**Hand-over after the visit: SCARA arm for a rental firm**

The customer rents out small assembly and packing cells for seasonal peaks. Renters set the cells up themselves and are hard on them. The firm wants a four-axis SCARA arm. With our dealers' orders, plan 1,500 a year.

**Work**
- Payload 6 kg, reach 500 mm, stroke 200 mm. The tool end must get down to mounting level and rise at least 130 mm above it.
- Shoulder ±115° at 360°/s, elbow ±130° at 600°/s, lift 900 mm/s, tool 1,600°/s.
- 15 m/s² sideways at the tool, stretched out and fully loaded.
- Repeatability ±0.03 mm.
- Strength at the tool end: 60 N down, 150 N sideways.

**Fit**
- Table: four M8 threads on a 150 mm square; two 6 mm pins 152 mm apart, 17 mm ahead of the rear threads.
- At most 650 mm above the table. One fitter carries it: 25 kg at most.
- Grippers clamp on a 20 mm shaft with hubs 30 mm long. A 10 mm vacuum hose runs down its middle.
- At the arm: two 4 mm and two 6 mm air lines, 15 signal lines, Ethernet.
- Their cabinets stay: four 200 V servo drives, 800 W in all, 24 V, 5 V for encoders, and a stop circuit that cuts power.
- Dry halls, IP20.

**Hard use**
- A runaway at full speed and load must not harm joints or castings. A cheap part may be sacrificed.
- The load must not sink when power is cut. In set-up, the fitter moves it by hand.
- Zeroing after a crash needs no measuring equipment.
- Lines must be replaceable without opening a joint.

**Cost and shop**
- Works cost €3,800 without cabinet.
- We build small machinery. Our injection moulds have no lifters, and our hobs are all involute.

The designer's answer:

**Two joints that carry everything**

The arm stretched out is the case that sizes the joints. At 0.5 m hang 6 kg of payload and 0.7 kg of shaft and collars. I allow 8.5 kg for the outer arm, centred 0.35 m out. 6.7 × 0.5² + 8.5 × 0.35² is 2.7 kg m², so about 3 with the inner link. 15 m/s² at the tool is 30 rad/s², which takes 90 N m at the shoulder. The elbow then has to hold (6.7 × 0.5 × 0.275 + 8.5 × 0.35 × 0.125) × 30 = 39 N m.

I split the reach into 225 and 275 mm. At 500 mm, ±0.03 mm is 12 arcseconds. A planetary gearbox is cheaper, but 3 arcminutes of backlash would let the tool wander 0.44 mm. So both joints get a 50:1 strain wave unit, whose crossed roller bearing is also the joint's bearing. With the elbow motor in the base, its drive would have to pass through the middle of the shoulder gear, where that gear's own motor shaft sits; I stand it on the outer arm instead, shaft down.

A 400 W servo gives the shoulder 1.27 × 50 × 0.75 = 47.6 N m, which I rate at 47, and the gear limits the peak to 127. The elbow has 200 W, 24 N m rated and 60 peak. Outer arm and load alone tilt the shoulder bearing with (6.7 × 0.5 + 8.5 × 0.35) × 9.81 = 62 N m, which the gear's supplier must confirm. At 420 and 720°/s the motors turn 3,500 and 6,000 rpm, so the elbow's motor and gear must allow 6,000.

**Lift and turn on one shaft**

A ball screw beside a separate spline shaft would need a carriage between them, with more mass at the far end. I take one hollow 20 mm shaft with a screw groove and spline grooves, and a rotary nut for each. The 14 mm bore passes the hose. Turning the upper nut lifts the shaft; turning both together rotates it.

The lift needs 6.7 × 9.81 = 66 N, plus 100 N to accelerate at 15 m/s². A 100 W servo over a 32:54 belt and 20 mm lead gives 140 N rated and 420 peak. That peak puts 420 × 0.02 / 2π = 1.3 N m on the spline, inside the turning drive's 3.6 N m rated.

The turning drive needs 12.8:1. In one belt stage an 18-tooth pulley would call for 230 teeth, 220 mm across, in an arm 138 mm wide. A small planetary gearbox could take over part of the ratio, but at this cost aim two more pulleys and a shaft win. So two belts run over a countershaft: 18:64, then 20:72. At 6 N m the second belt pulls 6 / 0.0344 = 175 N. The countershaft's lower bearing then sees about 420 N before belt preload, against a static rating near 1.27 kN for a 6900.

Both small motors and the countershaft sit on the same pattern of slotted 4 mm steel plate, each shifted by an eccentric screw to tension its belt.

A 20 mm lead runs backwards under load, and a free spline nut would let the shaft unscrew itself. Both motors therefore have spring brakes. The lift brake holds 200 N, three times the load. A button on the arm frees both, but only when the stop circuit enables it. With the brakes alone freed, the load could drop the full stroke and arrive at almost 2 m/s. So the button also closes two relays on the brake board, which short both motors' windings and let the load creep down instead.

**When an arm runs away**

At 420°/s the stretched arm carries ½ × 3 × 7.3² = 80 J. Rubber on the outside of the joint would be simple but exposed. I run a steel dog in a groove inside each joint, at 52.5 mm radius, against an acetal buffer 1° beyond the range. Peak drive torque puts 127 / 0.0525 = 2.4 kN on the 7 × 7.5 mm flat of the shoulder buffer's end, or 46 MPa, under acetal's yield near 65. A runaway crushes it, and it is replaced, for which the joint must be opened. The blow's torque passes from casting to casting, past the gear's teeth, which still feel the motor and its rotor. Its side force goes through the joint's bearing: 80 J stopped within 8 mm is 10 kN on average, 12.4 with the motor still pushing, and more at the peak. It acts 25 mm below the rollers and tilts them with some 310 N m. The gear's supplier must rate the bearing for both, and a stop test must prove it.

The lift brake acts through a belt. If that tears, the load falls with 6.7 × 9.81 × 0.2 = 13 J. A clamped collar could slip, so a snap ring backs the upper one. It lands on rubber over a standing aluminium seat, never on the turning nut.

For zeroing, each main joint has a gauge cartridge over a notch, and a third points at a screw socket on the lower collar.

**Lines past two joints**

Hollow gears would let the lines through the joints, but then the motors must stand aside with belts of their own, and a worn hose means opening a joint. I take everything outside, in one conduit from the base to a swivelling elbow on the elbow axis. Over 0.72 m the lines twist 208° at most; torsion-grade cable at 360° a metre allows 259°. All lines end in plugs, push-in fittings or ring terminals, so conduit and arm panel come off as one unit.

**Castings, sheet and the cover**

Base, inner link and arm frame are A356-T6. Milled from solid, the link alone would start as an 8.5 kg billet. Pressure die tools are too dear for 1,500 a year, so I choose gravity dies, with 1.5 mm of machining stock and walls of about 6 mm.

The arm cover and nose cap are moulded PC-ABS. The cover's wall leans inward over its screws, and a mould without lifters cannot form bosses there; they are moulded separately and welded in. Panels, their brackets and the tie bracket are laser-cut sheet. The made pulleys are hobbed in oversize blanks and their rims turned afterwards. Involute hobs only approach the belt's round groove, so belt wear needs a test.

**Assembly and service**

Both reducers go into the link first. The link goes on the base and is screwed from inside; the shoulder motor follows from below. Next come the arm frame and elbow motor, spline nut, countershaft, turning motor, then the shaft with its screw nut, and the lift motor. Panel, cover and collars follow, and the rear panel closes last. Four screws release that panel, and a tray with the motor, brake and user plugs and the encoder battery comes out with it.

**Check against the hand-over note**

- Reach, stroke and each joint's range: met, with 500 mm, 200 mm, ±132° for ±115° and ±145° for ±130°. Not every pair of angles is usable: with the elbow folded, the nose can swing into the conduit behind the base, and the lowered shaft into the base itself. Even 115° with 130° to the same side brings the arm into the conduit, so the controller must bar such pairs, and the buyer be asked whether his cells need them. The tool end travels from 153 mm above the table to 47 below, where 130 and 0 are asked.
- Speeds: the ratios give 420°/s, 720°/s, 1,100 mm/s and 2,000°/s; to be tested under full load.
- Acceleration: 127 N m on 3 kg m² gives about 21 m/s²; to be tested.
- Repeatability: to be tested.
- Strength: with the shaft fully down, 150 N acts 264 mm below the nut. That is 40 N m, or 109 MPa on an 18 mm core under the grooves, which the shaft's maker must confirm. The 60 N down is the payload's weight, under the lift brake's 200 N. The rest of the load path is to be tested. The shaft also bends at least 0.75 mm, so settling time is a weak spot, to be worked out from the loaded shaft's natural frequency.
- Height: met, 571 of 650 mm at the top of the stroke. Mass: met, 20 of 25 kg.
- Table, gripper, hose and line interfaces: met, with bolts on 150 mm, pins 152 apart and 17 ahead, and a 20 mm shaft bored 14, though the arm's signal and Ethernet sockets need angled plugs, because the conduit's elbow swings 42 mm above them. The air tubes must turn aside under it too. A 30 mm hub stays 4 mm below the gauge bracket at the top of the stroke.
- Cabinet: drives met in sum, 400 + 200 + 2 × 100 = 800 W at 200 V; the buyer must confirm that split, and 0.7 A at 24 V and 0.5 A at 5 V; its stop circuit must also enable the brake button, which is to be checked.
- IP20: met on paper; the gap round the shaft is 10.5 mm, under the 12.5 mm probe.
- Runaway: to be tested. The elbow's stop groove leaves only 2.5 mm of wall beside the reducer, 2 at the rim, whose stress under the blow must be worked out first. No stop guards the barred pairs of angles, so the harm of a blow there must be worked out too.
- Holding the load: met at 200 N against 66, but not with a torn belt, which the buffers must catch; that drop is to be tested. The manual must have the three belts changed once a year and after any runaway, an interval that the wear test must confirm. It must also have the shaft lowered to its stop or propped before a hand goes under it, since a torn belt or a relay that fails to close would let the load fall.
- Moving by hand: to be tried. The button frees lift and tool together, and the load then sinks unless the fitter holds it. The shorted windings let it creep instead of fall; how fast it creeps with 6 kg, and how hard the shaft then is to move, is to be tested.
- Zeroing and line replacement: met in layout, to be tried by a fitter.
- Cost: not costed; all parts must be priced against the €3,800 before release. The two-belt drive, gravity dies and the shared motor plate serve it.

design.py (build123d, millimetres) builds the pieces and their assembly, and ends with product, the parts list, where each made piece names the folder of its shop programs. Its other words: bodies: what moves as one, the first standing still; joins: how the copies of a body hold; joints: a tree, each at 0 in the pose drawn; couples: gears, screws, belts and cables; cables: drawn only; order: each copy with the way it comes from, and how far; show: about six seconds of the product at work; stands: false if it is held, hung or bolted down; mounted: what a wall, door or bench holds; yearly: how many are made in a year; spec: the ratings, loads, sizes and flows of such a product; drives: what moves each axis; tools: tool points with their payload; unit: two parts of one bought reducer or screw. Part 1 of 4:

FILE: design.py
"""Four-axis SCARA robot: 500 mm reach, 200 mm stroke, 6 kg payload, 20 kg."""

import functools
import math
from bisect import bisect
from collections import namedtuple
from itertools import accumulate

from build123d import *


# Like holes: diameter, (x, y) places, the height of their face, their depth (down if negative), and their kind:
# drilled, flat (a counterbore), reamed, tapped (through), blind (tapped), seat (H7 with a lead-in), bored.
Holes = namedtuple("Holes", "d spots face depth kind")
PITCH = {3: 0.5, 4: 0.7, 5: 0.8, 6: 1.0, 8: 1.25}
CLEAR = {3: 3.4, 4: 4.5, 5: 5.5, 8: 9}
HEAD_ROOM = {3: 6.5, 4: 8}


def polar(radius, angle, x=0):
    return x + radius * math.cos(math.radians(angle)), radius * math.sin(math.radians(angle))


def circle_of(count, across, start=0, x=0):
    return [polar(across / 2, start + 360 * k / count, x) for k in range(count)]


def both_sides(*spots):
    return [(x, side * y) for x, y in spots for side in (-1, 1)]


def slope(degrees):
    return math.tan(math.radians(degrees))


# ---------------------------------------------------------------- axes and shop sizes
# The arm points along -x. Base, link, frame and covers have their origin on their axis, and heights count from the floor.
LINK, ARM, STROKE, LEAD = 225, 275, 200, 20
A1_RANGE, A2_RANGE, A4_RANGE = 132, 145, 355
HEADROOM = 11  # the stroke's top, above the height at which A3 is zeroed
NECK = 62  # radius of both joint necks
STOCK, DRAFT, LEAD_IN, FIT, PRESS = 1.5, 1.5, 0.5, 0.04, 0.01  # machining stock, casting draft, chamfer, play of a pilot, grip of a press fit
CAST_WALL, SHEET = 6, 2
AXIS = [(0, 0)]

# ---------------------------------------------------------------- strain wave units and their motors
# outside, screw circle and screw of the output ring; pilot and screw circle of the circular spline; wave generator; height, output ring's thickness
Reducer = namedtuple("Reducer", "outside ring_circle screw pilot spline_circle wave height ring")
SIZE_25 = Reducer(110, 102, 4, 85, 77, 61.5, 34, 22)  # SHG-25-2SH pattern
SIZE_20 = Reducer(90, 84, 3, 70, 62, 49.5, 28, 19)  # SHG-20-2SH pattern
RATIO, RING_SCREWS, RING_START, SPLINE_SCREWS, SPLINE_START = 50, 12, 15, 16, 11.25
WAVE_ROOM, PILOT_DEPTH, JOINT_WALL = 2.5, 2.5, 14  # wave generator's way through the casting; pilot recess; casting between reducer and motor flange
CORD, GROOVE_WIDE, GROOVE_DEEP = 1.5, 2.1, 1.15
CLOCK_PIN = (3, 8, 5)  # the dowel that clocks a circular spline: diameter, length, depth in the casting
# End stops: a steel dog is let into the casting above the joint. Its nose runs in a groove of the casting below, and meets an acetal buffer STOP_GAP beyond the range.
# range; groove's width and depth; dog's foot (radii, thickness) and screw circle; nose's half angle; buffer's width and height
Stop = namedtuple("Stop", "range groove deep foot thick circle nose buffer")
A1_STOP = Stop(A1_RANGE, 13, 9, (43.5, 59.5), 8.5, SIZE_25.ring_circle, 6, (10, 8))
A2_STOP = Stop(A2_RANGE, 10, 11, (43, 58), 6, 106, 5, (8, 10))
STOP_RADIUS, STOP_CORNER, STOP_PLAY, DOG_PLAY, DOG_RECESS = 52.5, 2.5, 0.5, 0.05, 4  # play of the nose and of the foot; depth of the screws' heads
STOP_GAP, BUFFER_ANGLE, DOG_ANGLE = 1, 24, 22  # degrees; the last is half the dog's foot
DOG_ROOT = 0.5  # the A2 dog is quenched and tempered, and its nose has this radius at the root
BUFFER_RIB, BUFFER_GRIP = 4, 0.1  # a rib on each side of a buffer, so many degrees long, is pressed into the groove
# square, pilot and its length, screw circle, screw, flange thickness, shaft, shaft length
Servo = namedtuple("Servo", "square pilot pilot_long circle screw flange shaft reach")
FRAME_60 = Servo(60, 50, 3, 70, 5, 8, 14, 30)  # 60 mm servo flange
FRAME_40 = Servo(40, 30, 2.5, 46, 4, 6, 8, 25)  # 40 mm servo flange
A1_MOTOR_LONG, A2_MOTOR_LONG, BRAKE_MOTOR_LONG = 110, 90, 105
FLANGE_D, FLANGE_PLAY, FLANGE_THICK, FLANGE_BORE = 100, 0.5, 10, 30
SPIGOT, PILOT_SEAL = 6, 54  # length of the flange's spigot, which centres and seals it in the wave generator's way; recess for the O-ring round the servo's pilot
FLANGE_SPOTS, SERVO_SPOTS = circle_of(4, 92), circle_of(4, FRAME_60.circle, 45)
MOTOR_FACE = JOINT_WALL + FLANGE_THICK  # from the circular spline's face
WAVE_FROM, WAVE_TO, WAVE_HUB, WAVE_TAIL = 2, 14, 26, 2 - JOINT_WALL


def ring_spots(size):
    return circle_of(RING_SCREWS, size.ring_circle, RING_START)


def clock_spot(size):
    return [(-size.spline_circle / 2, 0)]


def dog_spots(stop):
    return both_sides(polar(stop.circle / 2, RING_START))


def groove_end(stop):
    """The angle from the joint's rear at which a stop's groove ends."""
    return stop.range + STOP_GAP + stop.nose + BUFFER_ANGLE


# ---------------------------------------------------------------- base
# Base, inner link and arm frame leave the foundry in temper T6, which the threads for the reducers need.
SKIRT, BOX_TOP, BASE_TOP, SEAM_GAP = 5, 150, 172.5, 1
CONE = [(95.2, -STOCK), (93.5, 20), (87, 52), (77.5, 96), (68.5, 136), (61.8, BASE_TOP + STOCK)]  # radius, height
BOX_SIDE = [(86, -STOCK), (73.5, 45), (64, 90), (55.5, BOX_TOP)]  # half width, height
BOX_BACK, BOX_EDGE, BOX_BLEND, BOX_ROOF, BACK_WALL = 163, 6, 70, 6, 7
BOLT_SQUARE, BOLT_FRONT, BOLT_SEAT, SCALLOP, BOLT_BOSS = 150, -47, 12, 19, 29
BOLT_SPOTS = both_sides((BOLT_FRONT, BOLT_SQUARE / 2), (BOLT_FRONT + BOLT_SQUARE, BOLT_SQUARE / 2))
FRONT_PAD, FRONT_PAD_END, REAR_PAD = 27, -20, (72, 132)  # angle from the nose; x; x from and to
PIN_SPOTS, PIN_BOSS = both_sides((86, 76)), 12
FLOOR_SPOTS, FLOOR_BOSS = [(-87, 0), *both_sides((27, 82), (142, 76))], 10
GLAND_X, GLAND_HOLE, GLAND_SPOTS = 128, 46, both_sides((94, 28), (146, 28))
WINDOW, WINDOW_CORNER = [(52, 30), (37, 137)], 6  # half width and height of the rear opening's foot and head
REAR_SPOTS, EARTH_SPOTS = both_sides((24, 60), (136, 46)), both_sides((13, 72))  # height, y
BASE_EARTH_AT, ARM_EARTH_AT, TOOTH_WASHER, TERMINAL_THICK, TERMINAL_LONG = (95, 0), (-217, -41), 1, 0.8, 14  # under the base's roof, and on a rail of the arm
GAUGE_R, LUG_WIDE, LUG_HIGH, LUG_END, POST_D, NOTCH = 75, 14, 10, 86, 13, 1.5
ZERO_SLOT = (3, 4, 2.5)  # wide, long, deep
A1_FACE = BASE_TOP - PILOT_DEPTH
A1_POST_TOP, A1_LUG_TOP = 170, 185
CEILING = A1_FACE - JOINT_WALL - STOCK

# ---------------------------------------------------------------- inner link
LINK_FOOT, LINK_UNDER, LINK_PARTING, LINK_TOP, ELBOW_SEAM = BASE_TOP + SEAM_GAP, 191, 205, 231, 241.5
LINK_CROWN, LINK_HEEL, CHIN_START, CHIN_ANGLE = 24, 6, 18, 15  # upper and lower edge radius; the slope under the elbow
# The elbow's barrel: height; radius ahead, across and behind; fullness of its front.
BARREL_LOW = [(LINK_UNDER - 1, 54, 54, 54, 2.15), (193, 58.5, 59, 58.5, 2.15), (198, 60.8, 61.8, 61.5, 2.15), (LINK_PARTING, 61.6, 62.5, 76, 2.15)]
BARREL_HIGH = [BARREL_LOW[-1], (220, 61.3, 62.2, 74, 2.12), (229, 61.1, 61.9, 69, 2.07), (235, 60.9, 61.7, 63.5, 2.04), (ELBOW_SEAM + STOCK, 60.6, 61.3, 61.3, 2)]
POCKET_HALF, POCKET_TOP, POCKET_ROUND, RIB = 53, 225, 14, 6  # under the link
A2_FACE = ELBOW_SEAM + SEAM_GAP + PILOT_DEPTH
A1_FLOOR, A2_FLOOR = A1_FACE + SIZE_25.height, A2_FACE - SIZE_20.height
A1_GREASE, A2_GREASE = (86, 224), (70, 202)  # diameter and floor of the grease rooms
A2_POST_TOP, A2_LUG_TOP = 241, 256

# ---------------------------------------------------------------- outer arm
ARM_FOOT, BELLY, CREASE, SEAM, COVER_TOP, SLEEVE_TOP = ELBOW_SEAM + SEAM_GAP, 251.5, 271, 292, 461, 426
NOSE_SEAM, CAP_FOOT, BOSS_FOOT = 235, 222, 211
# Plans: height; x of the tip and length of the nose's rounding; half width at the nose, at the belly and at A2; length of the tail's rounding and its x; depth of the trough.
COVER_ROWS = [
    (SEAM, -325, 48, 53, 69, 63.5, 57.5, 63.2, 0),
    (315, -322, 50, 52.2, 68, 62.5, 56.5, 61.3, 0),
    (335, -316.5, 52, 51.6, 67, 61.5, 55.5, 59.6, 0),
    (354, -307, 54, 51.5, 65.7, 60.3, 55, 58, 0),
    (371, -296, 56, 51.5, 64.4, 59.2, 54.5, 56.6, 2),
    (392, -279, 58, 51.5, 62.4, 57.6, 53, 54.5, 13),
    (413, -256, 58, 51.5, 60, 55.6, 51, 52, 24),
    (430, -231, 56, 51, 57.5, 53.2, 48, 48.5, 28),
    (447, -198, 52, 48, 53, 48.6, 43, 43.5, 26),
    (457, -168, 42, 43.5, 46.5, 43.5, 37, 37.5, 15),
    (COVER_TOP, -146, 24, 38, 39.5, 37.5, 30, 32, 1),
]
TRAY_ROWS = [(BELLY, -300, 32, 28, 44, 48, 55, 59, 0), (254, -305, 35, 33, 50, 52, 56, 59.5, 0), (262, -314, 41, 42.5, 60, 58, 56.5, 60.5, 0),
             (269, -321, 45.5, 49.6, 66.2, 61.7, 57, 62.2, 0), (275, -323.7, 47.2, 52.1, 68.2, 62.8, 57, 62.7, 0), (SEAM + STOCK, *COVER_ROWS[0][1:])]
NOSE_ROW = (NOSE_SEAM, -314, 40, 41.5, 54, 49, 30, -184, 0)
NOSE_ROWS = [(NOSE_SEAM - STOCK, -313.6, 39.7, 41.1, 53.4, 48.5, 29.7, -184.4, 0), (246, -316.8, 42, 44.6, 58.2, 53, 33, -180.5, 0), (252, -318.3, 43.2, 46.3, 60.5, 55.4, 38, -174, 0),
             (260, -320.4, 44.8, 48.6, 63.6, 58.4, 52, -160, 0), (268, -322.2, 46.2, 50.6, 66.3, 61, 62, -148, 0), (278, -323.2, 47, 51.6, 67.6, 62.2, 72, -138, 0)]
CAP_ROWS = [NOSE_ROW, (228.5, -312.2, 38.6, 39.6, 51.5, 46.5, 28.5, -186, 0), (224, -310, 37, 37.6, 49, 44, 27, -188.3, 0), (CAP_FOOT, -305.5, 33, 33.5, 44, 39, 23.5, -193, 0)]
ROOM_ROWS = [(BELLY + 5, -305, 35, 35, 47, 49, 50, 53.5, 0), (260, -313, 39, 41, 53, 52, 52, 55.5, 0), (266, -316.5, 41, 44.5, 59, 55.5, 53, 56.3, 0),
             (275, -318.5, 42, 47, 63, 57.4, 54, 57, 0), (SEAM + 3, -320, 43, 48, 64, 58.5, 55, 58, 0)]
COVER_WALL, CAP_WALL, SLEEVE_D, SLEEVE_BORE, SLEEVE_BLEND = 2.5, 2, 45, 41, 3
COVER_SPOTS, COVER_SEAT, COVER_RECESS = [(-ARM - 43, 0), *both_sides((-189, 57), (-39, 58.5))], 282, 7
NOSE_ARCH = [(3.4, 240), (2.6, 268), (1, 271.5)]  # half width and height of the front recess's mouth
# Each cover screw draws a heat-set insert in a boss, whose pilot enters the frame. The boss is pushed up between two ribs of the cover to their shoulders,
# and solvent welded there: under the leaning wall a mould without lifters can't form it
COVER_INSERT, COVER_BOSS, BOSS_PILOT, BOSS_FLANGE, COVER_RIB, RIB_DRAFT, WELD_GAP = (4, 8), 7, 2, 1.5, 1.3, 0.55, 0.05
# The cover's film gate lies under the inner edge of its rim. What is left of it hangs in a pocket of the frame's rim, behind a land that keeps the seam shut.
GATE_X, GATE_LONG, GATE_THICK = -115, 16, 1
GATE_POCKET, GATE_DEEP, GATE_LAND = (24, 12, 3), 1, 1.1  # length, width and corner; depth; land
GATE_POCKET_Y = COVER_ROWS[0][4] - GATE_LAND - GATE_POCKET[1] / 2
CAP_SPOTS, CAP_NOTCH, CAP_EAR = [(-ARM - 32.5, 0), *both_sides((-ARM + 24, 38))], 8, 2.5
RAIL_Y, RAIL_WIDE, RAIL_ENDS, DECK = 41, 9, (-261, -50), 304  # two ribs that carry the drives
NOSE_POCKET = (-208, 34, 56)  # x, length, width

# ---------------------------------------------------------------- shaft and its nuts
SHAFT_D, SHAFT_BORE, SHAFT_END, SHAFT_LONG = 20, 14, 142, 418
SHAFT_TOP = SHAFT_END + SHAFT_LONG
BALL_GROOVE, GROOVE_SUNK, HELIX_START, HELIX_TURNS, SPLINE_ANGLES = 3.2, 1, 202, 18, (75, 195, 315)
TOOL_FLAT, TOOL_FLAT_Z, TOOL_DIMPLE = (10, 1), 158, 4  # high and deep; height; diameter
COLLAR_D, UPPER_COLLAR, LOWER_COLLAR, LOWER_COLLAR_Z, BUFFER = 36, 12, 18, 181, (34, 3)
BUFFER_BORE, STROKE_BUFFER = SHAFT_D + 2, 6  # the thick buffers at both ends of the stroke
SNAP_RING, SNAP_RECESS = (19.2, 22.7, 1.2), (23.5, 3)  # SW 20: groove, outside, thickness; its recess in the collar's top
SEAT_FLANGE, SEAT_BORE, SEAT_OUTSIDE, SEAT_ROOF, SEAT_GAP = 3, 41, 49, 5, 3  # the standing cap over the screw nut that carries the buffer
SLIT, CLAMP_X, CLAMP_SEAT = 1, -14, -4  # the collars are slit toward the nose; axis and head seat of the screw across the slit
NUT_BODY, NUT_FLANGE, NUT_FLANGE_THICK, NUT_SPOTS = 56, 72, 6, circle_of(6, 64, 30)  # BNS2020 pattern
SPLINE_NUT_Z, SPLINE_NUT_LONG, SPLINE_HUB, SPLINE_SEAT = 217, 63, 43.5, 262
SCREW_NUT_Z, SCREW_NUT_LONG, SCREW_HUB, HOUSING_THICK = 293, 48, 39.5, 16
HOUSING_SPOTS, DOWEL_SPOTS = both_sides((20, RAIL_Y), (42, RAIL_Y)), both_sides((31, RAIL_Y))  # from the shaft
HOUSING_NOSE, HOUSING_BACK, HOUSING_HALF, HOUSING_FLARE = 37, 49, 47, 25
GAUGE_ANGLE, GAUGE_Z, GAUGE_WIDE = -35, 194, 12
GAUGE_BLOCK, GAUGE_STEM, GAUGE_TOE, GAUGE_FOOT, GAUGE_SCREWS = (24, 33.5, 14), 3, 49, 5, (38.5, 45)  # radii from the shaft and height; stem; foot's end and thickness; screws

# ---------------------------------------------------------------- belt drives, 3 mm pitch
BELT_PITCH, PITCH_LINE, BELT_BACK, BELT_WIDE = 3, 0.38, 1.2, 9
GROOVE_3GT = [(1.15, 0), (0.99, 0.06), (0.9, 0.22), (0.8, 0.59), (0.61, 0.93), (0.32, 1.11), (0, 1.17)]  # half width and depth along three arcs: land, flank, root
LIFT_TEETH, FIRST_TEETH, SECOND_TEETH = (32, 54), (18, 64), (20, 72)
LIFT_BELT, FIRST_BELT, SECOND_BELT = 309, 252, 435
UPPER_BELT_Z, LOWER_BELT_Z, PULLEY_HIGH, PULLEY_WEB, PULLEY_BORE = 289, 275, 12, 5, 21
LIFT_PULLEY_SPOTS, ROLL_PULLEY_SPOTS = circle_of(6, 31), circle_of(6, 36)  # M5, BNS2020 pattern
HEAD_RECESS, PULLEY_SET = (5.25, 2.5), -3.5  # reach past the screws' circle and depth of the recess for their heads; a motor pulley's set screw, from the belt's edge
MOTOR_KEY, MOTOR_WASHER = (3, 14, 1.2), (3.2, 12, 0, 1)  # a small servo's key: width, length, height above the shaft; the washer on the shaft's end


def centres(teeth, length):
    """The distance at which a belt of this pitch length is tight."""
    small, large = (n * BELT_PITCH / math.pi for n in teeth)
    free = length - math.pi * (small + large) / 2
    return (free + math.sqrt(free ** 2 - 2 * (large - small) ** 2)) / 4


def tip_radius(teeth):
    return teeth * BELT_PITCH / (2 * math.pi) - PITCH_LINE


def groove_mouth(teeth):
    """How far from a pulley's axis the mouth of a groove lies."""
    return math.sqrt(tip_radius(teeth) ** 2 - GROOVE_3GT[0][0] ** 2)


LIFT_X = -ARM + centres(LIFT_TEETH, LIFT_BELT)
COUNTER_X = -ARM + centres(SECOND_TEETH, SECOND_BELT)
ROLL_X = COUNTER_X + centres(FIRST_TEETH, FIRST_BELT)
PLATE_LONG, PLATE_HALF, PLATE_THICK, PLATE_SLOT, PLATE_SPOTS = 44, 48, 4, 5, both_sides((-13, RAIL_Y), (13, RAIL_Y))
SMALL_SERVO_SPOTS = circle_of(4, FRAME_40.circle, 45)
DRIVE_FACE = DECK + PLATE_THICK
RAIL_SPOTS = [(round(at) + x, y) for at in (LIFT_X, COUNTER_X, ROLL_X) for x, y in PLATE_SPOTS]
CAM_HEAD, CAM_THROW, CAM_LONG, CAM_LIFT = (9, 5), 2, 8, 0.4  # a screw with an eccentric head stands in a notch of each plate, and shifts it to tension the belt
CAM_SPOTS = [(at, -RAIL_Y) for at in (LIFT_X, COUNTER_X, ROLL_X)]
COUNTER_Z, PINION_HIGH, COUNTER_D, COUNTER_PULLEY, SPACER, KEY = 273.5, 11, 10, 15.5, (13.5, 10), (3, 10, 1.8)  # key DIN 6885: side, length, seat's depth
COUNTER_HUB = (24, 2.5)  # across and high: the counter pulley's hub and the guide washer are the pinion's flanges, and keep the second belt on the roll pulley's teeth
KEYWAY_TOP = COUNTER_D / 2 + KEY[0] - KEY[2] + 0.2
BEARING = (10, 22, 6)  # 6900
BEARING_Z = [COUNTER_Z + PINION_HIGH + COUNTER_PULLEY + SPACER[1] + k * (BEARING[2] + SPACER[1]) for k in (0, 1)]
COUNTER_LONG = BEARING_Z[1] + BEARING[2] - 0.5 - COUNTER_Z
CARTRIDGE_FLANGE, CARTRIDGE_LIP, CARTRIDGE_HIGH, CIRCLIP = 56, 19, 32, (23, 1.1)  # groove DIN 472 for 22
BEARING_PLAY = 0.01  # the outer rings slide into a seat 22 H7

# ---------------------------------------------------------------- panels, conduit and boards
# The arm panel stands on the frame by two brackets and lies under the cover's top.
# Arm panel, swivel, conduit and base fitting are one harness unit, wired and tested on the bench; all its lines end in plugs, push-in fittings or ring terminals.
# To take the cover off, the unit is unplugged behind the rear panel and its gland plate unscrewed; with the elbow swung forward, the cover lifts and slides along the conduit.
PANEL_TIP, PANEL_TAIL, PANEL_HALF, PANEL_CORNERS, PANEL_THICK = -137, 28, 35, (16, 30), 4
OPENING_TIP, OPENING_HALF, OPENING_CORNER, SCREW_WINDOW = -121, 26.5, 14, 9
BRACKET_X, BRACKET_Y, STANDOFF = -81, 49, 25
PANEL_Z = COVER_TOP - COVER_WALL
BRACKET_TOP = PANEL_Z - PANEL_THICK - STANDOFF + SHEET
BRACKET_WIDE, BRACKET_FOOT, BRACKET_TOE, BRACKET_LIP, BRACKET_WAIST, BEND = 94, 44, 64.5, 22, (320, 345), 2
FOOT_SPOTS, STANDOFF_SPOTS = [(-14, 59.5), (14, 59.5)], [(-39, 29), (39, 29)]  # from the bracket's middle
PANEL_SPOTS = both_sides(*((BRACKET_X + x, y) for x, y in STANDOFF_SPOTS))
DRIVER_HOLE, DRIVER_Y = 6, 40  # in the brackets' lips, over each plate screw and cam screw below them
DRIVER_SPOTS = sorted({(math.copysign(1, y) * (x - BRACKET_X), DRIVER_Y) for x, y in RAIL_SPOTS + CAM_SPOTS if abs(x - BRACKET_X) < (BRACKET_WIDE + DRIVER_HOLE) / 2})
WHITE_SPOTS, WHITE_HOLE = both_sides((-130, 21), (-5, 31)), 5
WHITE_HEAD = (7, 3)  # across and high
WHITE_THREAD, WHITE_LONG, WHITE_SHOULDER = 3, 7, 4  # the cover's four top screws have a shoulder as long as its wall is thick
LAMP_AT, BUTTON_AT, M12_AT, DSUB_AT = (-103, 10), (-76, 16), (-55, 10), (-37, 0)  # the elbow swings 42 above the last two, which take angled plugs
AIR_AT = {6: [(-97, -13), (-73, 1)], 4: [(-73, -14), (-57, -14)]}
AIR_THREAD, AIR_HEXAGON, AIR_RING = {6: 11, 4: 9}, {6: 14, 4: 11}, {6: 9.7, 4: 7.7}  # miniature bulkhead unions, KJE06 and KJE04 pattern
JACK_SPOTS, DSUB_CUT, DSUB_SHELL, DSUB_REAR, DSUB_FLANGE = both_sides((0, 12.5)), (22.2, 12.3), (9, 16.9), (10.7, 19.3), 1  # DE-15, IEC 60807: front-mount cut-out, nose, rear shell
LAMP_THREAD, BUTTON_THREAD, M12_THREAD, POWER_THREAD, DATA_THREAD, CONDUIT_THREAD = 16, 10, 16, 25, 20, 32
REAR_PANEL = [(70, 18), (51.5, 143)]  # half width and height of its foot and head
REAR_AIR, REAR_M12, REAR_DSUB = {6: both_sides((88, 33)), 4: both_sides((111, 33))}, (100, 0), (127, 0)  # height, y
REAR_POWER, REAR_DATA = (54, -22), (58, 25)
GLAND_PLATE = (87, 157, 35)  # x from and to, half width
SWIVEL_D, SWIVEL_HIGH, SWIVEL_BEVEL, SWIVEL_PILOT, SWIVEL_STEP = 51, 15.5, 4, 35, 1.5
SWIVEL_SPOTS = [polar(21, angle) for angle in (-12, 12, 120, 240)]  # the first two also hold the tie bracket
TIE_LEG, TIE_TOE, TIE_HALF, TIE_DROP, TIE_WAIST = 26.5, 17, 11, 72, 7  # x of the leg and of the foot's end; half width; height; half width under the ties
CUSHION, CUSHION_Z, TIE_Z, TIE_BAND, TIE_NOTCH = (26, 32, 20), -69.5, (-64.5, -54.5), (4.8, 1.2), 5.5  # rubber sleeve round the harness and its two ties, below the panel
CUSHION_X = TIE_LEG - CUSHION[1] / 2
SWIVEL_RING, ELBOW_Z, ELBOW_BEND, ELBOW_END, CONDUIT_D, GLAND_HIGH = 10, 523.5, 36, 89, 33, 33
FLOOR_INSET, FLOOR_SHEET = 2.5, 1.5  # the floor plate's screws stay 0.8 above the floor
BOARD, BOARD_THICK, BOARD_SPOTS, BOARD_LIFT = (60, 42), 1.6, both_sides((-26, 17), (26, 17)), 8.5
DATA_PLUGS = {"A1": (-16, -13), "A2": (-16, 13), "A3": (-1, 13), "A4": (14, 13), "data": (8, -13), "battery": (24, 0)}  # on the data board
ARM_PLUGS = {"supply": (14, 13), "button": (1, 13), "lamp": (-11, 13), "A3 brake": (-10, -13), "A4 brake": (10, -13)}  # on the brake board
RELAY, RELAY_SPOTS = (29, 12.7, 15.7), [(-14.75, 0), (14.75, 0)]  # length, width and height; places on the brake board, between its two rows of plugs
DATA_BOARD_X, BOARD_POST, BATTERY_Z, BATTERY_SCREWS = 62, (5, 40), 45, 66  # the brake board's hexagon posts are so wide and high
POST_SPOTS = [(y, x) for x, y in BOARD_SPOTS]
# A tray behind the rear panel carries the battery and the connectors of the harness, and comes out with the panel
TRAY_FRONT, TRAY_FLOOR, TRAY_HALF, TRAY_TOP, TRAY_FOOT = 98, 32, 41, 96, 76  # x and z of its outer faces, half width, tops of its front and its foot
CONNECTOR = {"Power": (10, 14), "Signal": (25, 8), "Ethernet": (15, 16)}  # width and height
CONNECTOR_AT = {"Power": [(y, 65) for y in (32, 16, 0, -16, -32)], "Signal": [(-18, 84)], "Ethernet": [(18, 84)]}  # y and z; power: A1, A2, brakes, A4, A3
CONNECTOR_NOSE, CONNECTOR_TAIL, PLUG_OUT, PLUG_IN, PLUG_WALL, PLUG_GRIP = 4, 16, 10, 8, 1, 0.05

SPOT_FACE = Holes(12, [(GAUGE_R, 0)], 0, -STOCK, "flat")  # under a gauge cartridge's head
BASE_HOLES = {
    "reducer pilot": Holes(SIZE_25.pilot, AXIS, BASE_TOP, -PILOT_DEPTH, "seat"),
    "wave generator's way": Holes(SIZE_25.wave + WAVE_ROOM, AXIS, A1_FACE - JOINT_WALL, JOINT_WALL, "seat"),
    "gland plate and earth": Holes(4, [*GLAND_SPOTS, BASE_EARTH_AT], BOX_TOP, -BOX_ROOF, "tapped"),
    "motor flange seat": Holes(FLANGE_D, AXIS, CEILING, STOCK, "bored"),
    "spline screw heads": Holes(HEAD_ROOM[4], circle_of(SPLINE_SCREWS, SIZE_25.spline_circle, SPLINE_START), A1_FACE - JOINT_WALL, 4.5, "flat"),
    "spline screws": Holes(CLEAR[4], circle_of(SPLINE_SCREWS, SIZE_25.spline_circle, SPLINE_START), A1_FACE, -JOINT_WALL, "drilled"),
    "flange screw reliefs": Holes(CLEAR[4], FLANGE_SPOTS, BASE_TOP, -A1_STOP.deep, "flat"),
    "flange screws": Holes(4, FLANGE_SPOTS, BASE_TOP - A1_STOP.deep, A1_STOP.deep - JOINT_WALL - PILOT_DEPTH, "tapped"),
    "reducer dowel": Holes(CLOCK_PIN[0], clock_spot(SIZE_25), A1_FACE, -CLOCK_PIN[2], "reamed"),
    "floor bolts": Holes(CLEAR[8], BOLT_SPOTS, 0, BOLT_SEAT, "drilled"),
    "locating pins": Holes(6, PIN_SPOTS, 0, 8, "reamed"),
    "floor plate": Holes(4, FLOOR_SPOTS, SKIRT, 9, "blind"),
}
LINK_HOLES = {
    "A1 seat": Holes(SIZE_25.outside, AXIS, LINK_FOOT, A1_FLOOR - LINK_FOOT, "seat"),
    "A1 ring screws": Holes(4, ring_spots(SIZE_25), A1_FLOOR, 10, "blind"),
    "A2 seat": Holes(SIZE_20.outside, [(-LINK, 0)], ELBOW_SEAM, A2_FLOOR - ELBOW_SEAM, "seat"),
    "A2 ring screws": Holes(3, [(x - LINK, y) for x, y in ring_spots(SIZE_20)], A2_FLOOR, -7.5, "blind"),
    "gauge": Holes(8, [(GAUGE_R, 0)], A1_LUG_TOP, -LUG_HIGH, "tapped"),
}
FRAME_HOLES = {
    "motor flange seat": Holes(FLANGE_D, AXIS, A2_FACE + JOINT_WALL + 3, -3, "bored"),
    "wave generator's way": Holes(SIZE_20.wave + WAVE_ROOM, AXIS, A2_FACE + JOINT_WALL, -JOINT_WALL, "seat"),
    "spline screw heads": Holes(HEAD_ROOM[3], circle_of(SPLINE_SCREWS, SIZE_20.spline_circle, SPLINE_START), A2_FACE + JOINT_WALL, -3.5, "flat"),
    "nut flange": Holes(NUT_FLANGE + 1, [(-ARM, 0)], SPLINE_SEAT + STOCK, -STOCK, "bored"),
    "nut seat": Holes(NUT_BODY, [(-ARM, 0)], SPLINE_SEAT, NOSE_SEAM - SPLINE_SEAT, "seat"),
    "nut screws": Holes(4, [(x - ARM, y) for x, y in NUT_SPOTS], SPLINE_SEAT, -9.5, "blind"),
    "rail screws": Holes(4, [*RAIL_SPOTS, *CAM_SPOTS, ARM_EARTH_AT, *((x - ARM, y) for x, y in HOUSING_SPOTS)], DECK, -10.5, "blind"),
    "dowels": Holes(4, [(x - ARM, y) for x, y in DOWEL_SPOTS], DECK, -8, "reamed"),
    "bracket screws": Holes(4, both_sides(*((BRACKET_X + x, y) for x, y in FOOT_SPOTS)), SEAM, -9.5, "blind"),
    "cover's pilots": Holes(COVER_BOSS + 0.5, COVER_SPOTS, SEAM, -BOSS_PILOT, "flat"),
    "cover screws": Holes(CLEAR[3], COVER_SPOTS, SEAM, COVER_SEAT - SEAM, "drilled"),
    "gauge": Holes(8, [(GAUGE_R, 0)], A2_LUG_TOP, -LUG_HIGH, "tapped"),
    "reducer pilot": Holes(SIZE_20.pilot, AXIS, ARM_FOOT, PILOT_DEPTH, "seat"),
    "spline screws": Holes(CLEAR[3], circle_of(SPLINE_SCREWS, SIZE_20.spline_circle, SPLINE_START), A2_FACE, JOINT_WALL, "drilled"),
    "flange screw reliefs": Holes(CLEAR[4], FLANGE_SPOTS, ARM_FOOT, A2_STOP.thick, "flat"),
    "flange screws": Holes(4, FLANGE_SPOTS, ARM_FOOT + A2_STOP.thick, JOINT_WALL + PILOT_DEPTH - A2_STOP.thick, "tapped"),
    "dog screws": Holes(4, dog_spots(A2_STOP), ARM_FOOT + A2_STOP.thick, 9.5, "blind"),
    "reducer dowel": Holes(CLOCK_PIN[0], clock_spot(SIZE_20), A2_FACE, CLOCK_PIN[2], "reamed"),
    "nose screws": Holes(3, CAP_SPOTS + [polar(r, GAUGE_ANGLE, -ARM) for r in GAUGE_SCREWS], NOSE_SEAM, 8.5, "blind"),
}
HOUSING_HOLES = {
    "nut seat": Holes(NUT_BODY, AXIS, HOUSING_THICK, -HOUSING_THICK, "seat"),
    "nut screws": Holes(4, NUT_SPOTS, HOUSING_THICK, -HOUSING_THICK, "tapped"),
    "screws": Holes(CLEAR[4], HOUSING_SPOTS, HOUSING_THICK, -HOUSING_THICK, "drilled"),
    "dowels": Holes(4.03, DOWEL_SPOTS, HOUSING_THICK, -HOUSING_THICK, "reamed"),
}
FLANGE_HOLES = [Holes(5, SERVO_SPOTS, 0, FLANGE_THICK, "tapped"), Holes(CLEAR[4], FLANGE_SPOTS, 0, FLANGE_THICK, "drilled")]
CARTRIDGE_HOLES = Holes(CLEAR[4], SMALL_SERVO_SPOTS, PLATE_THICK + FRAME_40.flange, -FRAME_40.flange, "drilled")
SEAT_HOLES = Holes(CLEAR[4], NUT_SPOTS, SEAT_FLANGE, -SEAT_FLANGE, "drilled")
SWIVEL_HOLES = Holes(3, SWIVEL_SPOTS, 0, 9, "blind")
COUNTER_HOLES = [Holes(5, AXIS, 0, 10, "blind"), Holes(5, AXIS, COUNTER_LONG, -10, "blind")]


# ================================================================ features
UP = (Align.CENTER, Align.CENTER, Align.MIN)
CUT = Mode.SUBTRACT


def post(d, z0, z1, spots=AXIS, mode=Mode.ADD, draft=0):
    """Round posts, d across at z0; with draft they narrow toward z1 (widen, if it is negative)."""
    far = d - 2 * abs(z1 - z0) * slope(draft)
    with Locations(*[(x, y, min(z0, z1)) for x, y in spots]):
        if draft:
            Cone(*((d / 2, far / 2) if z0 < z1 else (far / 2, d / 2)), abs(z1 - z0), align=UP, mode=mode)
        else:
            Cylinder(d / 2, abs(z1 - z0), align=UP, mode=mode)


def block(x0, x1, y0, y1, z0, z1, mode=Mode.ADD):
    with Locations(((x0 + x1) / 2, (y0 + y1) / 2, (z0 + z1) / 2)):
        Box(abs(x1 - x0), abs(y1 - y0), abs(z1 - z0), mode=mode)


def turn(profile, mode=Mode.ADD):
    """Revolves (radius, height) corners about Z."""
    revolve(Face(Wire.make_polygon([(r, 0, z) for r, z in profile])), Axis.Z, mode=mode)


def ring(inner, outer, z0, z1, edge=0):
    """The corners of a ring's section, from its diameters; edge chamfers them."""
    a, b = inner / 2, outer / 2
    if not edge:
        return [(a, z0), (b, z0), (b, z1), (a, z1)]
    return [(a + edge, z0), (b - edge, z0), (b, z0 + edge), (b, z1 - edge), (b - edge, z1), (a + edge, z1), (a, z1 - edge), (a, z0 + edge)]


def drill(*groups):
    for d, spots, face, depth, kind in groups:
        way = math.copysign(1, depth)
        if kind == "blind":
            post(d - PITCH[d], face, face + depth + 3 * PITCH[d] * way, spots, CUT)
        if kind == "reamed" and d in PITCH:
            post(d - 0.2, face, face + depth + way, spots, CUT)
        if kind == "seat":
            post(d + 2 * LEAD_IN, face, face + 2 * LEAD_IN * way, spots, CUT, draft=45)
        post(d, face, face + depth, spots, CUT)


def pad(z, place, long, wide, corner):
    """A sketch of a rectangle with round corners, at a height and a place."""
    with BuildSketch(Plane.XY.offset(z), mode=Mode.PRIVATE) as sketch:
        with Locations(place):
            Rectangle(long, wide) if not corner else RectangleRounded(long, wide, corner) if corner < wide / 2 else SlotOverall(long, wide)
    return sketch.sketch


def hexagon(across, z0, z1, mode=Mode.ADD):
    extrude(Face(Wire.make_polygon([(*spot, z0) for spot in circle_of(6, across / math.cos(math.pi / 6))])), z1 - z0, dir=(0, 0, 1), mode=mode)


def even(rows, count, weights=(1, 0.6, 0, 0, 1, 0, 0, 0.5)):
    """Rows at even steps, on curves that pass through the given ones and never overshoot them."""
    steps = [math.hypot(*(w * (v - u) for w, u, v in zip(weights, a, b))) for a, b in zip(rows, rows[1:])]
    rates = [[(v - u) / h for u, v in zip(a, b)] for a, b, h in zip(rows, rows[1:], steps)]
    slopes = [rates[0], *([2 * p * q / (p + q) if p * q > 0 else 0 for p, q in zip(a, b)] for a, b in zip(rates, rates[1:])), rates[-1]]
    out = []
    for i in range(count):
        s, k = i * sum(steps) / (count - 1), 0
        while k < len(steps) - 1 and s > steps[k]:
            s, k = s - steps[k], k + 1
        t, h = s / steps[k], steps[k]
        out.append([(1 + 2 * t) * (1 - t) ** 2 * a + t * (1 - t) ** 2 * h * p + t * t * (3 - 2 * t) * b + t * t * (t - 1) * h * q
                    for a, b, p, q in zip(rows[k], rows[k + 1], slopes[k], slopes[k + 1])])
    return out


def half_plan(z, tip, nose_long, nose, belly, rump, tail_long, tail, trough):
    """Points on one side of the outer arm's plan, from its tip to its tail."""
    start, end = tip + nose_long, tail - tail_long
    widest = 0.4 * start

    def wide(x):
        at, size = (start, nose) if x < widest else (0, rump)
        s = (x - widest) / (at - widest)
        return belly - (belly - size) * (s * s if s < 1 else 1 + math.tanh(2 * (s - 1)))

    front = [(start - nose_long * math.cos(t), math.sin(t)) for t in (k * math.pi / 18 for k in range(9))]
    flank = [(start + (end - start) * (1 - math.cos(k * math.pi / 8)) / 2, 1) for k in range(9)]
    back = [(end + tail_long * math.sin(t), math.cos(t)) for t in (k * math.pi / 12 for k in range(1, 7))]
    points = [(x, wide(x) * part) for x, part in front + flank + back]
    return [Vector(x + trough * max(1 - (y / (0.75 * nose)) ** 2, 0) ** 3 * (x < start), y, z) for x, y in points]


def half_egg(z, ahead, across, behind, full):
    """Points on one side of the elbow barrel's plan."""
    turns = [k * math.pi / 12 for k in range(13)]
    swell = [1 + (2 ** (0.5 - 1 / full) - 1) * math.sin(2 * t) ** 2 * (t < math.pi / 2) for t in turns]
    return [Vector(-LINK - (ahead if t < math.pi / 2 else behind) * math.cos(t) * s, across * math.sin(t) * s, z) for t, s in zip(turns, swell)]


def lofted(rings, like):
    """A solid through rings of points and their mirror images."""
    run = [0, *accumulate((b - a).length for a, b in zip(like, like[1:]))]

    def outline(points):
        ways = [Vector(0, points[1].Y / run[1], 0), Vector(0, -points[-2].Y / (run[-1] - run[-2]), 0)]
        half = Edge.make_spline(points, ways, parameters=run, scale=False)
        return Wire([half, half.mirror(Plane.XZ)])

    return Solid.make_loft([outline(r) for r in rings])


def plans(rows, count):
    return [half_plan(*row) for row in even(rows, count)]


def inside(rings, wall):
    """The rings of a shell's inner face. The first runs past the open rim, the last lies under the flat end."""
    way, out = math.copysign(1, rings[-1][0].Z - rings[0][0].Z), []
    for i, points in enumerate(rings):
        before, after, row = rings[max(i - 1, 0)], rings[min(i + 1, len(rings) - 1)], []
        for k, point in enumerate(points):
            along = Vector(0, 1 if k == 0 else -1, 0) if k in (0, len(points) - 1) else points[k + 1] - points[k - 1]
            row.append(point - (after[k] - before[k]).cross(along).normalized() * wall * way)
        level = {0: points[0].Z - 0.5 * way, len(rings) - 1: points[0].Z - wall * way}.get(i)
        out.append(row if level is None else [Vector(p.X, p.Y, level) for p in row])
    return out


def read_off(rows, z):
    """The size at a height, from (size, height) rows."""
    fine = even(rows, 60, (0, 1))
    k = min(max(bisect([h for _, h in fine], z), 1), len(fine) - 1)
    (a, za), (b, zb) = fine[k - 1], fine[k]
    return a + (b - a) * (z - za) / (zb - za)


def zero_slot(x, z, way):
    """One of the two slots at the front of a seam, which the setting tool lines up."""
    wide, long, deep = ZERO_SLOT
    extrude(pad(z, (x, 0), 2 * long, wide, wide / 2), deep * way, mode=CUT)


def gauge_notch(x, top):
    """The vee that a gauge cartridge's pin drops into."""
    extrude(Face(Wire.make_polygon([(x - POST_D * 0.6, y, z) for y, z in ((-NOTCH, top), (NOTCH, top), (0, top - NOTCH))])), POST_D * 1.2, dir=(1, 0, 0), mode=CUT)


def sector(inner, outer, half, corner, x=0, z=0):
    """A part of a ring that reaches an angle to each side of a joint's rear, with round corners."""
    arcs = [Edge.make_three_point_arc(*[(*polar(radius, angle, x), z) for angle in (-way * half, 0, way * half)]) for radius, way in ((outer, 1), (inner, -1))]
    face = Face(Wire([arcs[0], Edge.make_line(arcs[0] @ 1, arcs[1] @ 0), arcs[1], Edge.make_line(arcs[1] @ 1, arcs[0] @ 0)]))
    return face.fillet_2d(corner, face.vertices())


def stop_band(wide, half, corner, x=0, z=0):
    return sector(STOP_RADIUS - wide / 2, STOP_RADIUS + wide / 2, half, corner, x, z)


def stop_groove(stop, x=0, z=0):
    return stop_band(stop.groove, groove_end(stop), STOP_CORNER, x, z)


def dog_seat(stop, z=0, play=0):
    inner, outer = stop.foot
    return sector(inner + play, outer - play, DOG_ANGLE - math.degrees(play / outer), STOP_CORNER, z=z)


def lug(top):
    """The lug behind a joint that carries its gauge cartridge, with stock on top."""
    root = NECK - 6
    extrude(pad(top + STOCK, ((root + LUG_END) / 2, 0), LUG_END - root, LUG_WIDE, 4), -LUG_HIGH - STOCK, taper=2)


# ================================================================ base
def box_plan(z, inset, back):
    """The rear box's plan at a height: it blends into the cone, and its rear corners are round."""
    half, radius, corner = read_off(BOX_SIDE, z) - inset, read_off(CONE, z) - inset - 0.7, BOX_EDGE
    cy = half + BOX_BLEND
    cx = math.sqrt((radius + BOX_BLEND) ** 2 - cy ** 2)
    blend = [(cx - BOX_BLEND * math.sin(t), cy - BOX_BLEND * math.cos(t), z) for t in (math.atan2(cx, cy) * f for f in (1, 0.5, 0))]
    heel = [(back - corner + corner * math.sin(t), half - corner + corner * math.cos(t), z) for t in (0, math.pi / 4, math.pi / 2)]
    side = [Edge.make_line((0, 0, z), blend[0]), Edge.make_three_point_arc(*blend), Edge.make_line(blend[-1], heel[0]), Edge.make_three_point_arc(*heel)]
    return Wire([*side, Edge.make_line(heel[-1], (back, corner - half, z)), *(e.mirror(Plane.XZ) for e in side[::-1])])


def rear_box(bottom, top, edge, wall, back, lean=0):
    walls = [box_plan(z, wall, back - lean * (z - bottom)) for z in (bottom + (top - edge - bottom) * k / 5 for k in range(6))]
    rim = [box_plan(top - edge + edge * math.sin(t) / math.sin(1.35), wall + edge * (1 - math.cos(t)), back - lean * (top - edge - bottom) - edge * (1 - math.cos(t))) for t in (0, 0.45, 0.9, 1.35)]
    add([Solid.make_loft(walls), Solid.make_loft(rim)])


def cone(bottom, top, wall, edge=0):
    flank = [(read_off(CONE, z) - wall, 0, z) for z in (bottom + (top - edge - bottom) * k / 7 for k in range(8))]
    r = flank[-1][0]
    rim = [Edge.make_three_point_arc(flank[-1], (r - edge * 0.4, 0, top - edge * 0.28), (r - edge * 1.2, 0, top))] if edge else []
    rest = Wire.make_polygon([(r - edge * 1.2, 0, top), (0, 0, top), (0, 0, bottom), flank[0]], close=False)
    revolve(Face(Wire([Edge.make_spline(flank), *rim, *rest.edges()])).rotate(Axis.Z, 180), Axis.Z)


@functools.cache
def base_outside():
    with BuildPart() as outside:
        cone(-STOCK, BASE_TOP + STOCK, 0)
        rear_box(-STOCK, BOX_TOP, BOX_EDGE, 0, BOX_BACK)
        post(POST_D, A1_POST_TOP + STOCK, BOX_TOP - 2, [(GAUGE_R, 0)], draft=-2)
        extrude(pad(BOX_TOP - 2, (NECK + 4, 0), 18, 8, 2), 16, taper=2)
        post(SCALLOP, BOLT_SEAT, BOX_TOP, BOLT_SPOTS, CUT, draft=-1)
    return outside.part


@functools.cache
def base_room():
    with BuildPart() as room:
        cone(-STOCK - 1, CEILING, CAST_WALL, 3)
        rear_box(-STOCK - 1, BOX_TOP - BOX_ROOF, 3, CAST_WALL, BOX_BACK - BACK_WALL, slope(1.1))
        for d, spots in ((BOLT_BOSS, BOLT_SPOTS), (PIN_BOSS, PIN_SPOTS), (FLOOR_BOSS, FLOOR_SPOTS)):
            post(d, -STOCK - 2, BOX_TOP, spots, CUT, draft=-1.1)
    return room.part

@functools.cache
def base_reliefs():
    """The skirt stands clear of the floor between its four pads."""
    with BuildPart() as reliefs:
        with BuildSketch(Plane.XY.offset(-STOCK - 1)):
            Polygon(polar(60, 180 - FRONT_PAD), polar(120, 180 - FRONT_PAD), polar(120, 180 + FRONT_PAD), polar(60, 180 + FRONT_PAD), align=None)
            for x0, x1 in ((FRONT_PAD_END, REAR_PAD[0]), (REAR_PAD[1], BOX_BACK + 10)):
                with Locations(((x0 + x1) / 2, 0)):
                    Rectangle(x1 - x0, 210)
        extrude(amount=SKIRT + STOCK + 1, taper=3)
    return reliefs.part


def trapezoid(rows, corner):
    """A face on the base's back, with height along X and width along Y."""
    (foot, low), (head, high) = rows
    face = Face(Wire.make_polygon([(low, -foot), (high, -head), (high, head), (low, foot)]))
    return face.fillet_2d(corner, face.vertices())


BACK = Plane((BOX_BACK, 0, 0), x_dir=(0, 0, 1), z_dir=(1, 0, 0))


@functools.cache
def base_window():
    with BuildPart() as window:
        extrude(BACK.offset(1) * trapezoid(WINDOW, WINDOW_CORNER), 14, dir=(-1, 0, 0), taper=2)
    return window.part


@functools.cache
def base_openings():
    """Cored from above: the wave generator's way and the conduit's."""
    with BuildPart() as openings:
        post(SIZE_25.wave + WAVE_ROOM - 2 * STOCK, BASE_TOP + STOCK + 1, CEILING - 1, draft=2)
        post(GLAND_HOLE, BOX_TOP + 1, BOX_TOP - BOX_ROOF - 1, [(GLAND_X, 0)], draft=2)
    return openings.part


def make_base():
    with BuildPart() as base:
        add(base_outside())
        for hollow in (base_room(), base_reliefs(), base_window(), base_openings()):
            add(hollow, mode=CUT)
        block(-100, 170, -100, 100, -5, 0, CUT)
        post(2 * NECK + 4, BASE_TOP, BASE_TOP + 3, mode=CUT)
        post(POST_D + 2, A1_POST_TOP, BASE_TOP, [(GAUGE_R, 0)], CUT)
        gauge_notch(GAUGE_R, A1_POST_TOP)
        zero_slot(-NECK, BASE_TOP, -1)
        extrude(stop_groove(A1_STOP, z=BASE_TOP), A1_STOP.deep, dir=(0, 0, -1), mode=CUT)
        drill(*BASE_HOLES.values())
        with Locations(BACK):
            post(4, 0, -BACK_WALL - 4, REAR_SPOTS + EARTH_SPOTS, CUT)
    return base.part


# ================================================================ inner link
def link_section(bottom, heel=0):
    """Half of the link's section: widest at the parting, crowned above."""
    with BuildSketch(Plane.YZ, mode=Mode.PRIVATE) as half:
        low, high = (NECK - abs(z - LINK_PARTING) * slope(DRAFT) for z in (bottom, LINK_TOP))
        Polygon((0, bottom), (low, bottom), (NECK, LINK_PARTING), (high, LINK_TOP), (0, LINK_TOP), align=None)
        fillet(half.vertices().group_by(Axis.Y)[-1].sort_by(Axis.X)[-1], LINK_CROWN)
        if heel:
            fillet(half.vertices().group_by(Axis.Y)[0].sort_by(Axis.X)[-1], heel)
    return half.sketch


@functools.cache
def link_outside():
    like = half_egg(*BARREL_HIGH[-1])
    with BuildPart() as outside:
        extrude(link_section(LINK_UNDER, LINK_HEEL), LINK, dir=(-1, 0, 0))
        mirror(about=Plane.XZ)
        revolve(link_section(LINK_FOOT - STOCK), Axis.Z)
        for rows in (BARREL_LOW, BARREL_HIGH):
            add(lofted([half_egg(*row) for row in even(rows, 16, (1, 1, 1, 1))], like))
        block(-LINK - 90, -LINK + 90, -70, 70, LINK_UNDER - 5, LINK_UNDER, CUT)
        with Locations(Pos(-LINK - CHIN_START, 0, LINK_UNDER) * Rot(0, CHIN_ANGLE, 0)):
            block(-60, 0, -70, 70, -20, 0, CUT)
        post(POST_D, A2_POST_TOP + STOCK, LINK_TOP - 2, [(GAUGE_R - LINK, 0)], draft=-3)
        lug(A1_LUG_TOP)
    return outside.part


@functools.cache
def link_rooms_below():
    """Cored from below: the A1 reducer's pocket with its grease room, and two pockets beside a rib."""
    with BuildPart() as rooms:
        with BuildSketch(Plane.YZ.offset(-LINK)) as section:
            wall = (POCKET_TOP - LINK_UNDER) * slope(2)
            Polygon((RIB / 2, LINK_UNDER - 1), (POCKET_HALF, LINK_UNDER - 1), (POCKET_HALF - wall, POCKET_TOP), (RIB / 2 + wall, POCKET_TOP), align=None)
            fillet(section.vertices().group_by(Axis.Y)[-1].sort_by(Axis.X)[-1], POCKET_ROUND)
            fillet(section.vertices().group_by(Axis.Y)[-1].sort_by(Axis.X)[0], 3)
        extrude(amount=LINK)
        post(2 * NECK + 1, LINK_UNDER - 2, LINK_TOP, mode=CUT, draft=-2)
        post(SIZE_20.outside + 14, LINK_UNDER - 2, LINK_TOP, [(-LINK, 0)], CUT, draft=-2)
        for x, way in ((-LINK + 30, -1), (-42, 1)):
            with Locations(Pos(x, 0, LINK_UNDER) * Rot(0, -2 * way, 0)):
                block(0, 50 * way, 0, NECK, -5, 45, CUT)
        mirror(about=Plane.XZ)
        post(SIZE_25.outside - 2 * STOCK, LINK_FOOT - STOCK - 1, A1_FLOOR - STOCK, draft=2)
        r, top = A1_GREASE[0] / 2, A1_GREASE[1]
        turn([(0, A1_FLOOR - 3), (r, A1_FLOOR - 3), (r - 1, top - 4), (r - 5, top), (0, top)])
    return rooms.part


@functools.cache
def link_room_above():
    """Cored from above: the A2 reducer's pocket and its grease room."""
    with BuildPart() as room:
        seat, r, floor = SIZE_20.outside / 2 - STOCK, A2_GREASE[0] / 2, A2_GREASE[1]
        turn([(0, floor), (r - 5, floor), (r - 1, floor + 4), (r, A2_FLOOR + STOCK), (seat - 1, A2_FLOOR + STOCK), (seat, ELBOW_SEAM + STOCK + 1), (0, ELBOW_SEAM + STOCK + 1)])
    return room.part.moved(Location((-LINK, 0, 0)))


def make_inner_link():
    with BuildPart() as link:
        add(link_outside())
        add([link_rooms_below(), link_room_above()], mode=CUT)
        post(2 * NECK + 4, LINK_FOOT - 3, LINK_FOOT, mode=CUT)
        post(2 * NECK + 4, ELBOW_SEAM, ELBOW_SEAM + 3, [(-LINK, 0)], CUT)
        post(POST_D + 2, A2_POST_TOP, A2_POST_TOP + 3, [(GAUGE_R - LINK, 0)], CUT)
        post(SPOT_FACE.d, A1_LUG_TOP, A1_LUG_TOP + 3, SPOT_FACE.spots, CUT)
        gauge_notch(GAUGE_R - LINK, A2_POST_TOP)
        zero_slot(-NECK, LINK_FOOT, 1)
        zero_slot(-LINK - NECK, ELBOW_SEAM, -1)
        extrude(dog_seat(A1_STOP, LINK_FOOT), A1_STOP.thick, dir=(0, 0, 1), mode=CUT)
        extrude(stop_groove(A2_STOP, -LINK, ELBOW_SEAM), A2_STOP.deep, dir=(0, 0, -1), mode=CUT)
        drill(*LINK_HOLES.values())
    return link.part


# ================================================================ outer arm
ARM_PLAN, NOSE_PLAN = half_plan(*COVER_ROWS[3]), half_plan(*NOSE_ROWS[1])


@functools.cache
def frame_outside():
    with BuildPart() as outside:
        add(lofted(plans(TRAY_ROWS, 20), ARM_PLAN))
        add(lofted(plans(NOSE_ROWS, 16), NOSE_PLAN))
        post(2 * NECK - 2, ARM_FOOT - STOCK, CREASE + 2, draft=-1.2)
        lug(A2_LUG_TOP)
        post(COVER_RECESS, COVER_SEAT, NOSE_SEAM - 3, COVER_SPOTS, CUT, draft=-1)
        extrude(Face(Wire.make_polygon([(COVER_SPOTS[0][0], y, z) for y, z in NOSE_ARCH + [(-y, z) for y, z in NOSE_ARCH[::-1]]])), 10, dir=(-1, 0, 0), mode=CUT)
        x, long, wide = NOSE_POCKET
        extrude(pad(NOSE_SEAM - STOCK - 1, (x, 0), long, wide, 10), BELLY - NOSE_SEAM + STOCK, taper=3, mode=CUT)
    return outside.part


@functools.cache
def frame_rails():
    with BuildPart() as rails:
        with BuildSketch(Plane.XY.offset(DECK + STOCK)):
            with Locations(*both_sides((sum(RAIL_ENDS) / 2, RAIL_Y))):
                SlotOverall(RAIL_ENDS[1] - RAIL_ENDS[0], RAIL_WIDE)
        extrude(amount=BELLY + 1 - DECK - STOCK, taper=-1.1)
    return rails.part


@functools.cache
def frame_room():
    with BuildPart() as room:
        add(lofted(plans(ROOM_ROWS, 20), ARM_PLAN))
        add(frame_rails(), mode=CUT)
        post(NUT_FLANGE + 22, SPLINE_SEAT + STOCK, BELLY, [(-ARM, 0)], CUT, draft=-10)
        post(FLANGE_D + 22, FRAME_HOLES["motor flange seat"].face, BELLY, mode=CUT, draft=-10)
        post(COVER_RECESS + 4.5, SEAM + 4, BELLY, COVER_SPOTS, CUT, draft=-1.1)
        post(11.5, SEAM + 4, BELLY, FRAME_HOLES["bracket screws"].spots, CUT, draft=-1.1)
    return room.part


@functools.cache
def frame_openings():
    """Cored from above: the wave generator's way and the spline nut's seat."""
    with BuildPart() as openings:
        post(SIZE_20.wave + WAVE_ROOM - 2 * STOCK, CREASE - 5, ARM_FOOT - STOCK, draft=2)
        post(NUT_BODY - 2 * STOCK, CREASE - 5, NOSE_SEAM - STOCK, [(-ARM, 0)], draft=2)
    return openings.part


def make_arm_frame():
    with BuildPart() as frame:
        add(frame_outside())
        add(frame_room(), mode=CUT)
        add(frame_openings(), mode=CUT)
        block(-340, 100, -80, 80, SEAM, DECK + 3, CUT)
        add(frame_rails().split(Plane.XY.offset(SEAM)))
        block(-340, 100, -80, 80, DECK, DECK + 3, CUT)
        block(-340, -170, -80, 80, NOSE_SEAM - 3, NOSE_SEAM, CUT)
        post(2 * NECK + 4, ARM_FOOT - 3, ARM_FOOT, mode=CUT)
        post(SPOT_FACE.d, A2_LUG_TOP, A2_LUG_TOP + 3, SPOT_FACE.spots, CUT)
        zero_slot(-NECK + 1, ARM_FOOT, 1)
        extrude(dog_seat(A2_STOP, ARM_FOOT), A2_STOP.thick, dir=(0, 0, 1), mode=CUT)
        extrude(pad(SEAM, (GATE_X, GATE_POCKET_Y), *GATE_POCKET), -GATE_DEEP, mode=CUT)
        drill(*FRAME_HOLES.values())
    return frame.part


def oblong(tip, tail, half, corners):
    """A plan along x, with one corner radius at its tip and another at its tail."""
    face = Face(Wire.make_polygon([(tip, -half), (tail, -half), (tail, half), (tip, half)]))
    face = face.fillet_2d(corners[0], face.vertices().group_by(Axis.X)[0])
    return face.fillet_2d(corners[1], face.vertices().group_by(Axis.X)[-1])


SLEEVE_ROOT = 350
COVER_PLACES = [Pos(x, y) * Rot(0, 0, math.copysign(90, y) if y else 180) for x, y in COVER_SPOTS]  # x points at the wall


@functools.cache
def cover_outside():
    with BuildPart() as outside:
        add(lofted(plans(COVER_ROWS, 22), ARM_PLAN))
        post(SLEEVE_D, SLEEVE_TOP, SLEEVE_ROOT + 8, [(-ARM, 0)], draft=-0.8)
        fillet(outside.faces().filter_by(GeomType.CONE).edges().filter_by(GeomType.BSPLINE), SLEEVE_BLEND)
    return outside.part


@functools.cache
def cover_room():
    with BuildPart() as room:
        add(lofted(inside(plans(COVER_ROWS, 22), COVER_WALL), ARM_PLAN))
        post(SLEEVE_BORE, SLEEVE_TOP, SLEEVE_ROOT, [(-ARM, 0)], draft=-1.02)
        for place, top in zip(COVER_PLACES, (SLEEVE_ROOT, *[PANEL_Z] * 4)):
            edge = WELD_GAP - COVER_BOSS / 2 + 0.5
            ribs = both_sides((edge - BOSS_FLANGE + 9, (COVER_BOSS + COVER_RIB) / 2 + WELD_GAP))
            extrude([place * pad(SEAM, rib, 18, COVER_RIB, 0).face() for rib in ribs], top - SEAM, taper=-RIB_DRAFT, mode=CUT)
            extrude(place * pad(SEAM, (edge - 2, 0), 4, 2 * COVER_BOSS, 0).face(), COVER_BOSS, taper=RIB_DRAFT)
    return room.part


@functools.cache
def cover_openings():
    """Through the top: the opening for the arm panel's fittings, windows for the panel's screws, and holes for the cover's own."""
    with BuildPart() as openings:
        with BuildSketch(Plane.XY.offset(PANEL_Z)):
            add(oblong(OPENING_TIP, OPENING_HALF, OPENING_HALF, (OPENING_CORNER, OPENING_HALF - 1)))
            for d, spots in ((SCREW_WINDOW, PANEL_SPOTS), (WHITE_HOLE, WHITE_SPOTS)):
                with Locations(*spots):
                    Circle(d / 2)
        extrude(amount=COVER_WALL)
    return openings.part


def make_arm_cover():
    with BuildPart() as cover:
        add(cover_outside())
        add(cover_room(), mode=CUT)
        add(cover_openings(), mode=CUT)
    return cover.part


def make_cover_boss():  # z = 0 is the cover's rim, and the wall is toward +x
    with BuildPart() as boss:
        with BuildSketch():
            RectangleRounded(COVER_BOSS, COVER_BOSS, 0.8)
            with Locations((0.5 - (COVER_BOSS + BOSS_FLANGE) / 2, 0)):
                Rectangle(BOSS_FLANGE, COVER_BOSS + 2 * COVER_RIB)
        extrude(amount=COVER_BOSS, taper=RIB_DRAFT)
        post(COVER_BOSS - 0.2, 0, -BOSS_PILOT, draft=3)
        post(COVER_INSERT[0], -BOSS_PILOT, COVER_BOSS, mode=CUT)
    return boss.part


def cap_notches(grow, top, mode):
    """The three pockets, open to the side, that the nose cap's screws sit in."""
    for (x, y), angle in zip(CAP_SPOTS, (180, -90, 90)):
        plan = pad(top, Pos(x, y) * Rot(0, 0, angle) * Pos(10, 0), 20 + CAP_NOTCH + 2 * grow, CAP_NOTCH + 2 * grow, 2 + grow)
        extrude(plan, CAP_FOOT - 1 - top, taper=-1.5, mode=mode)


@functools.cache
def cap_outside():
    with BuildPart() as outside:
        add(lofted(plans(CAP_ROWS, 7), NOSE_PLAN))
        post(SLEEVE_D, BOSS_FOOT, CAP_FOOT + 1, [(-ARM, 0)], draft=-1.5)
        cap_notches(0, NOSE_SEAM - CAP_EAR, CUT)
    return outside.part
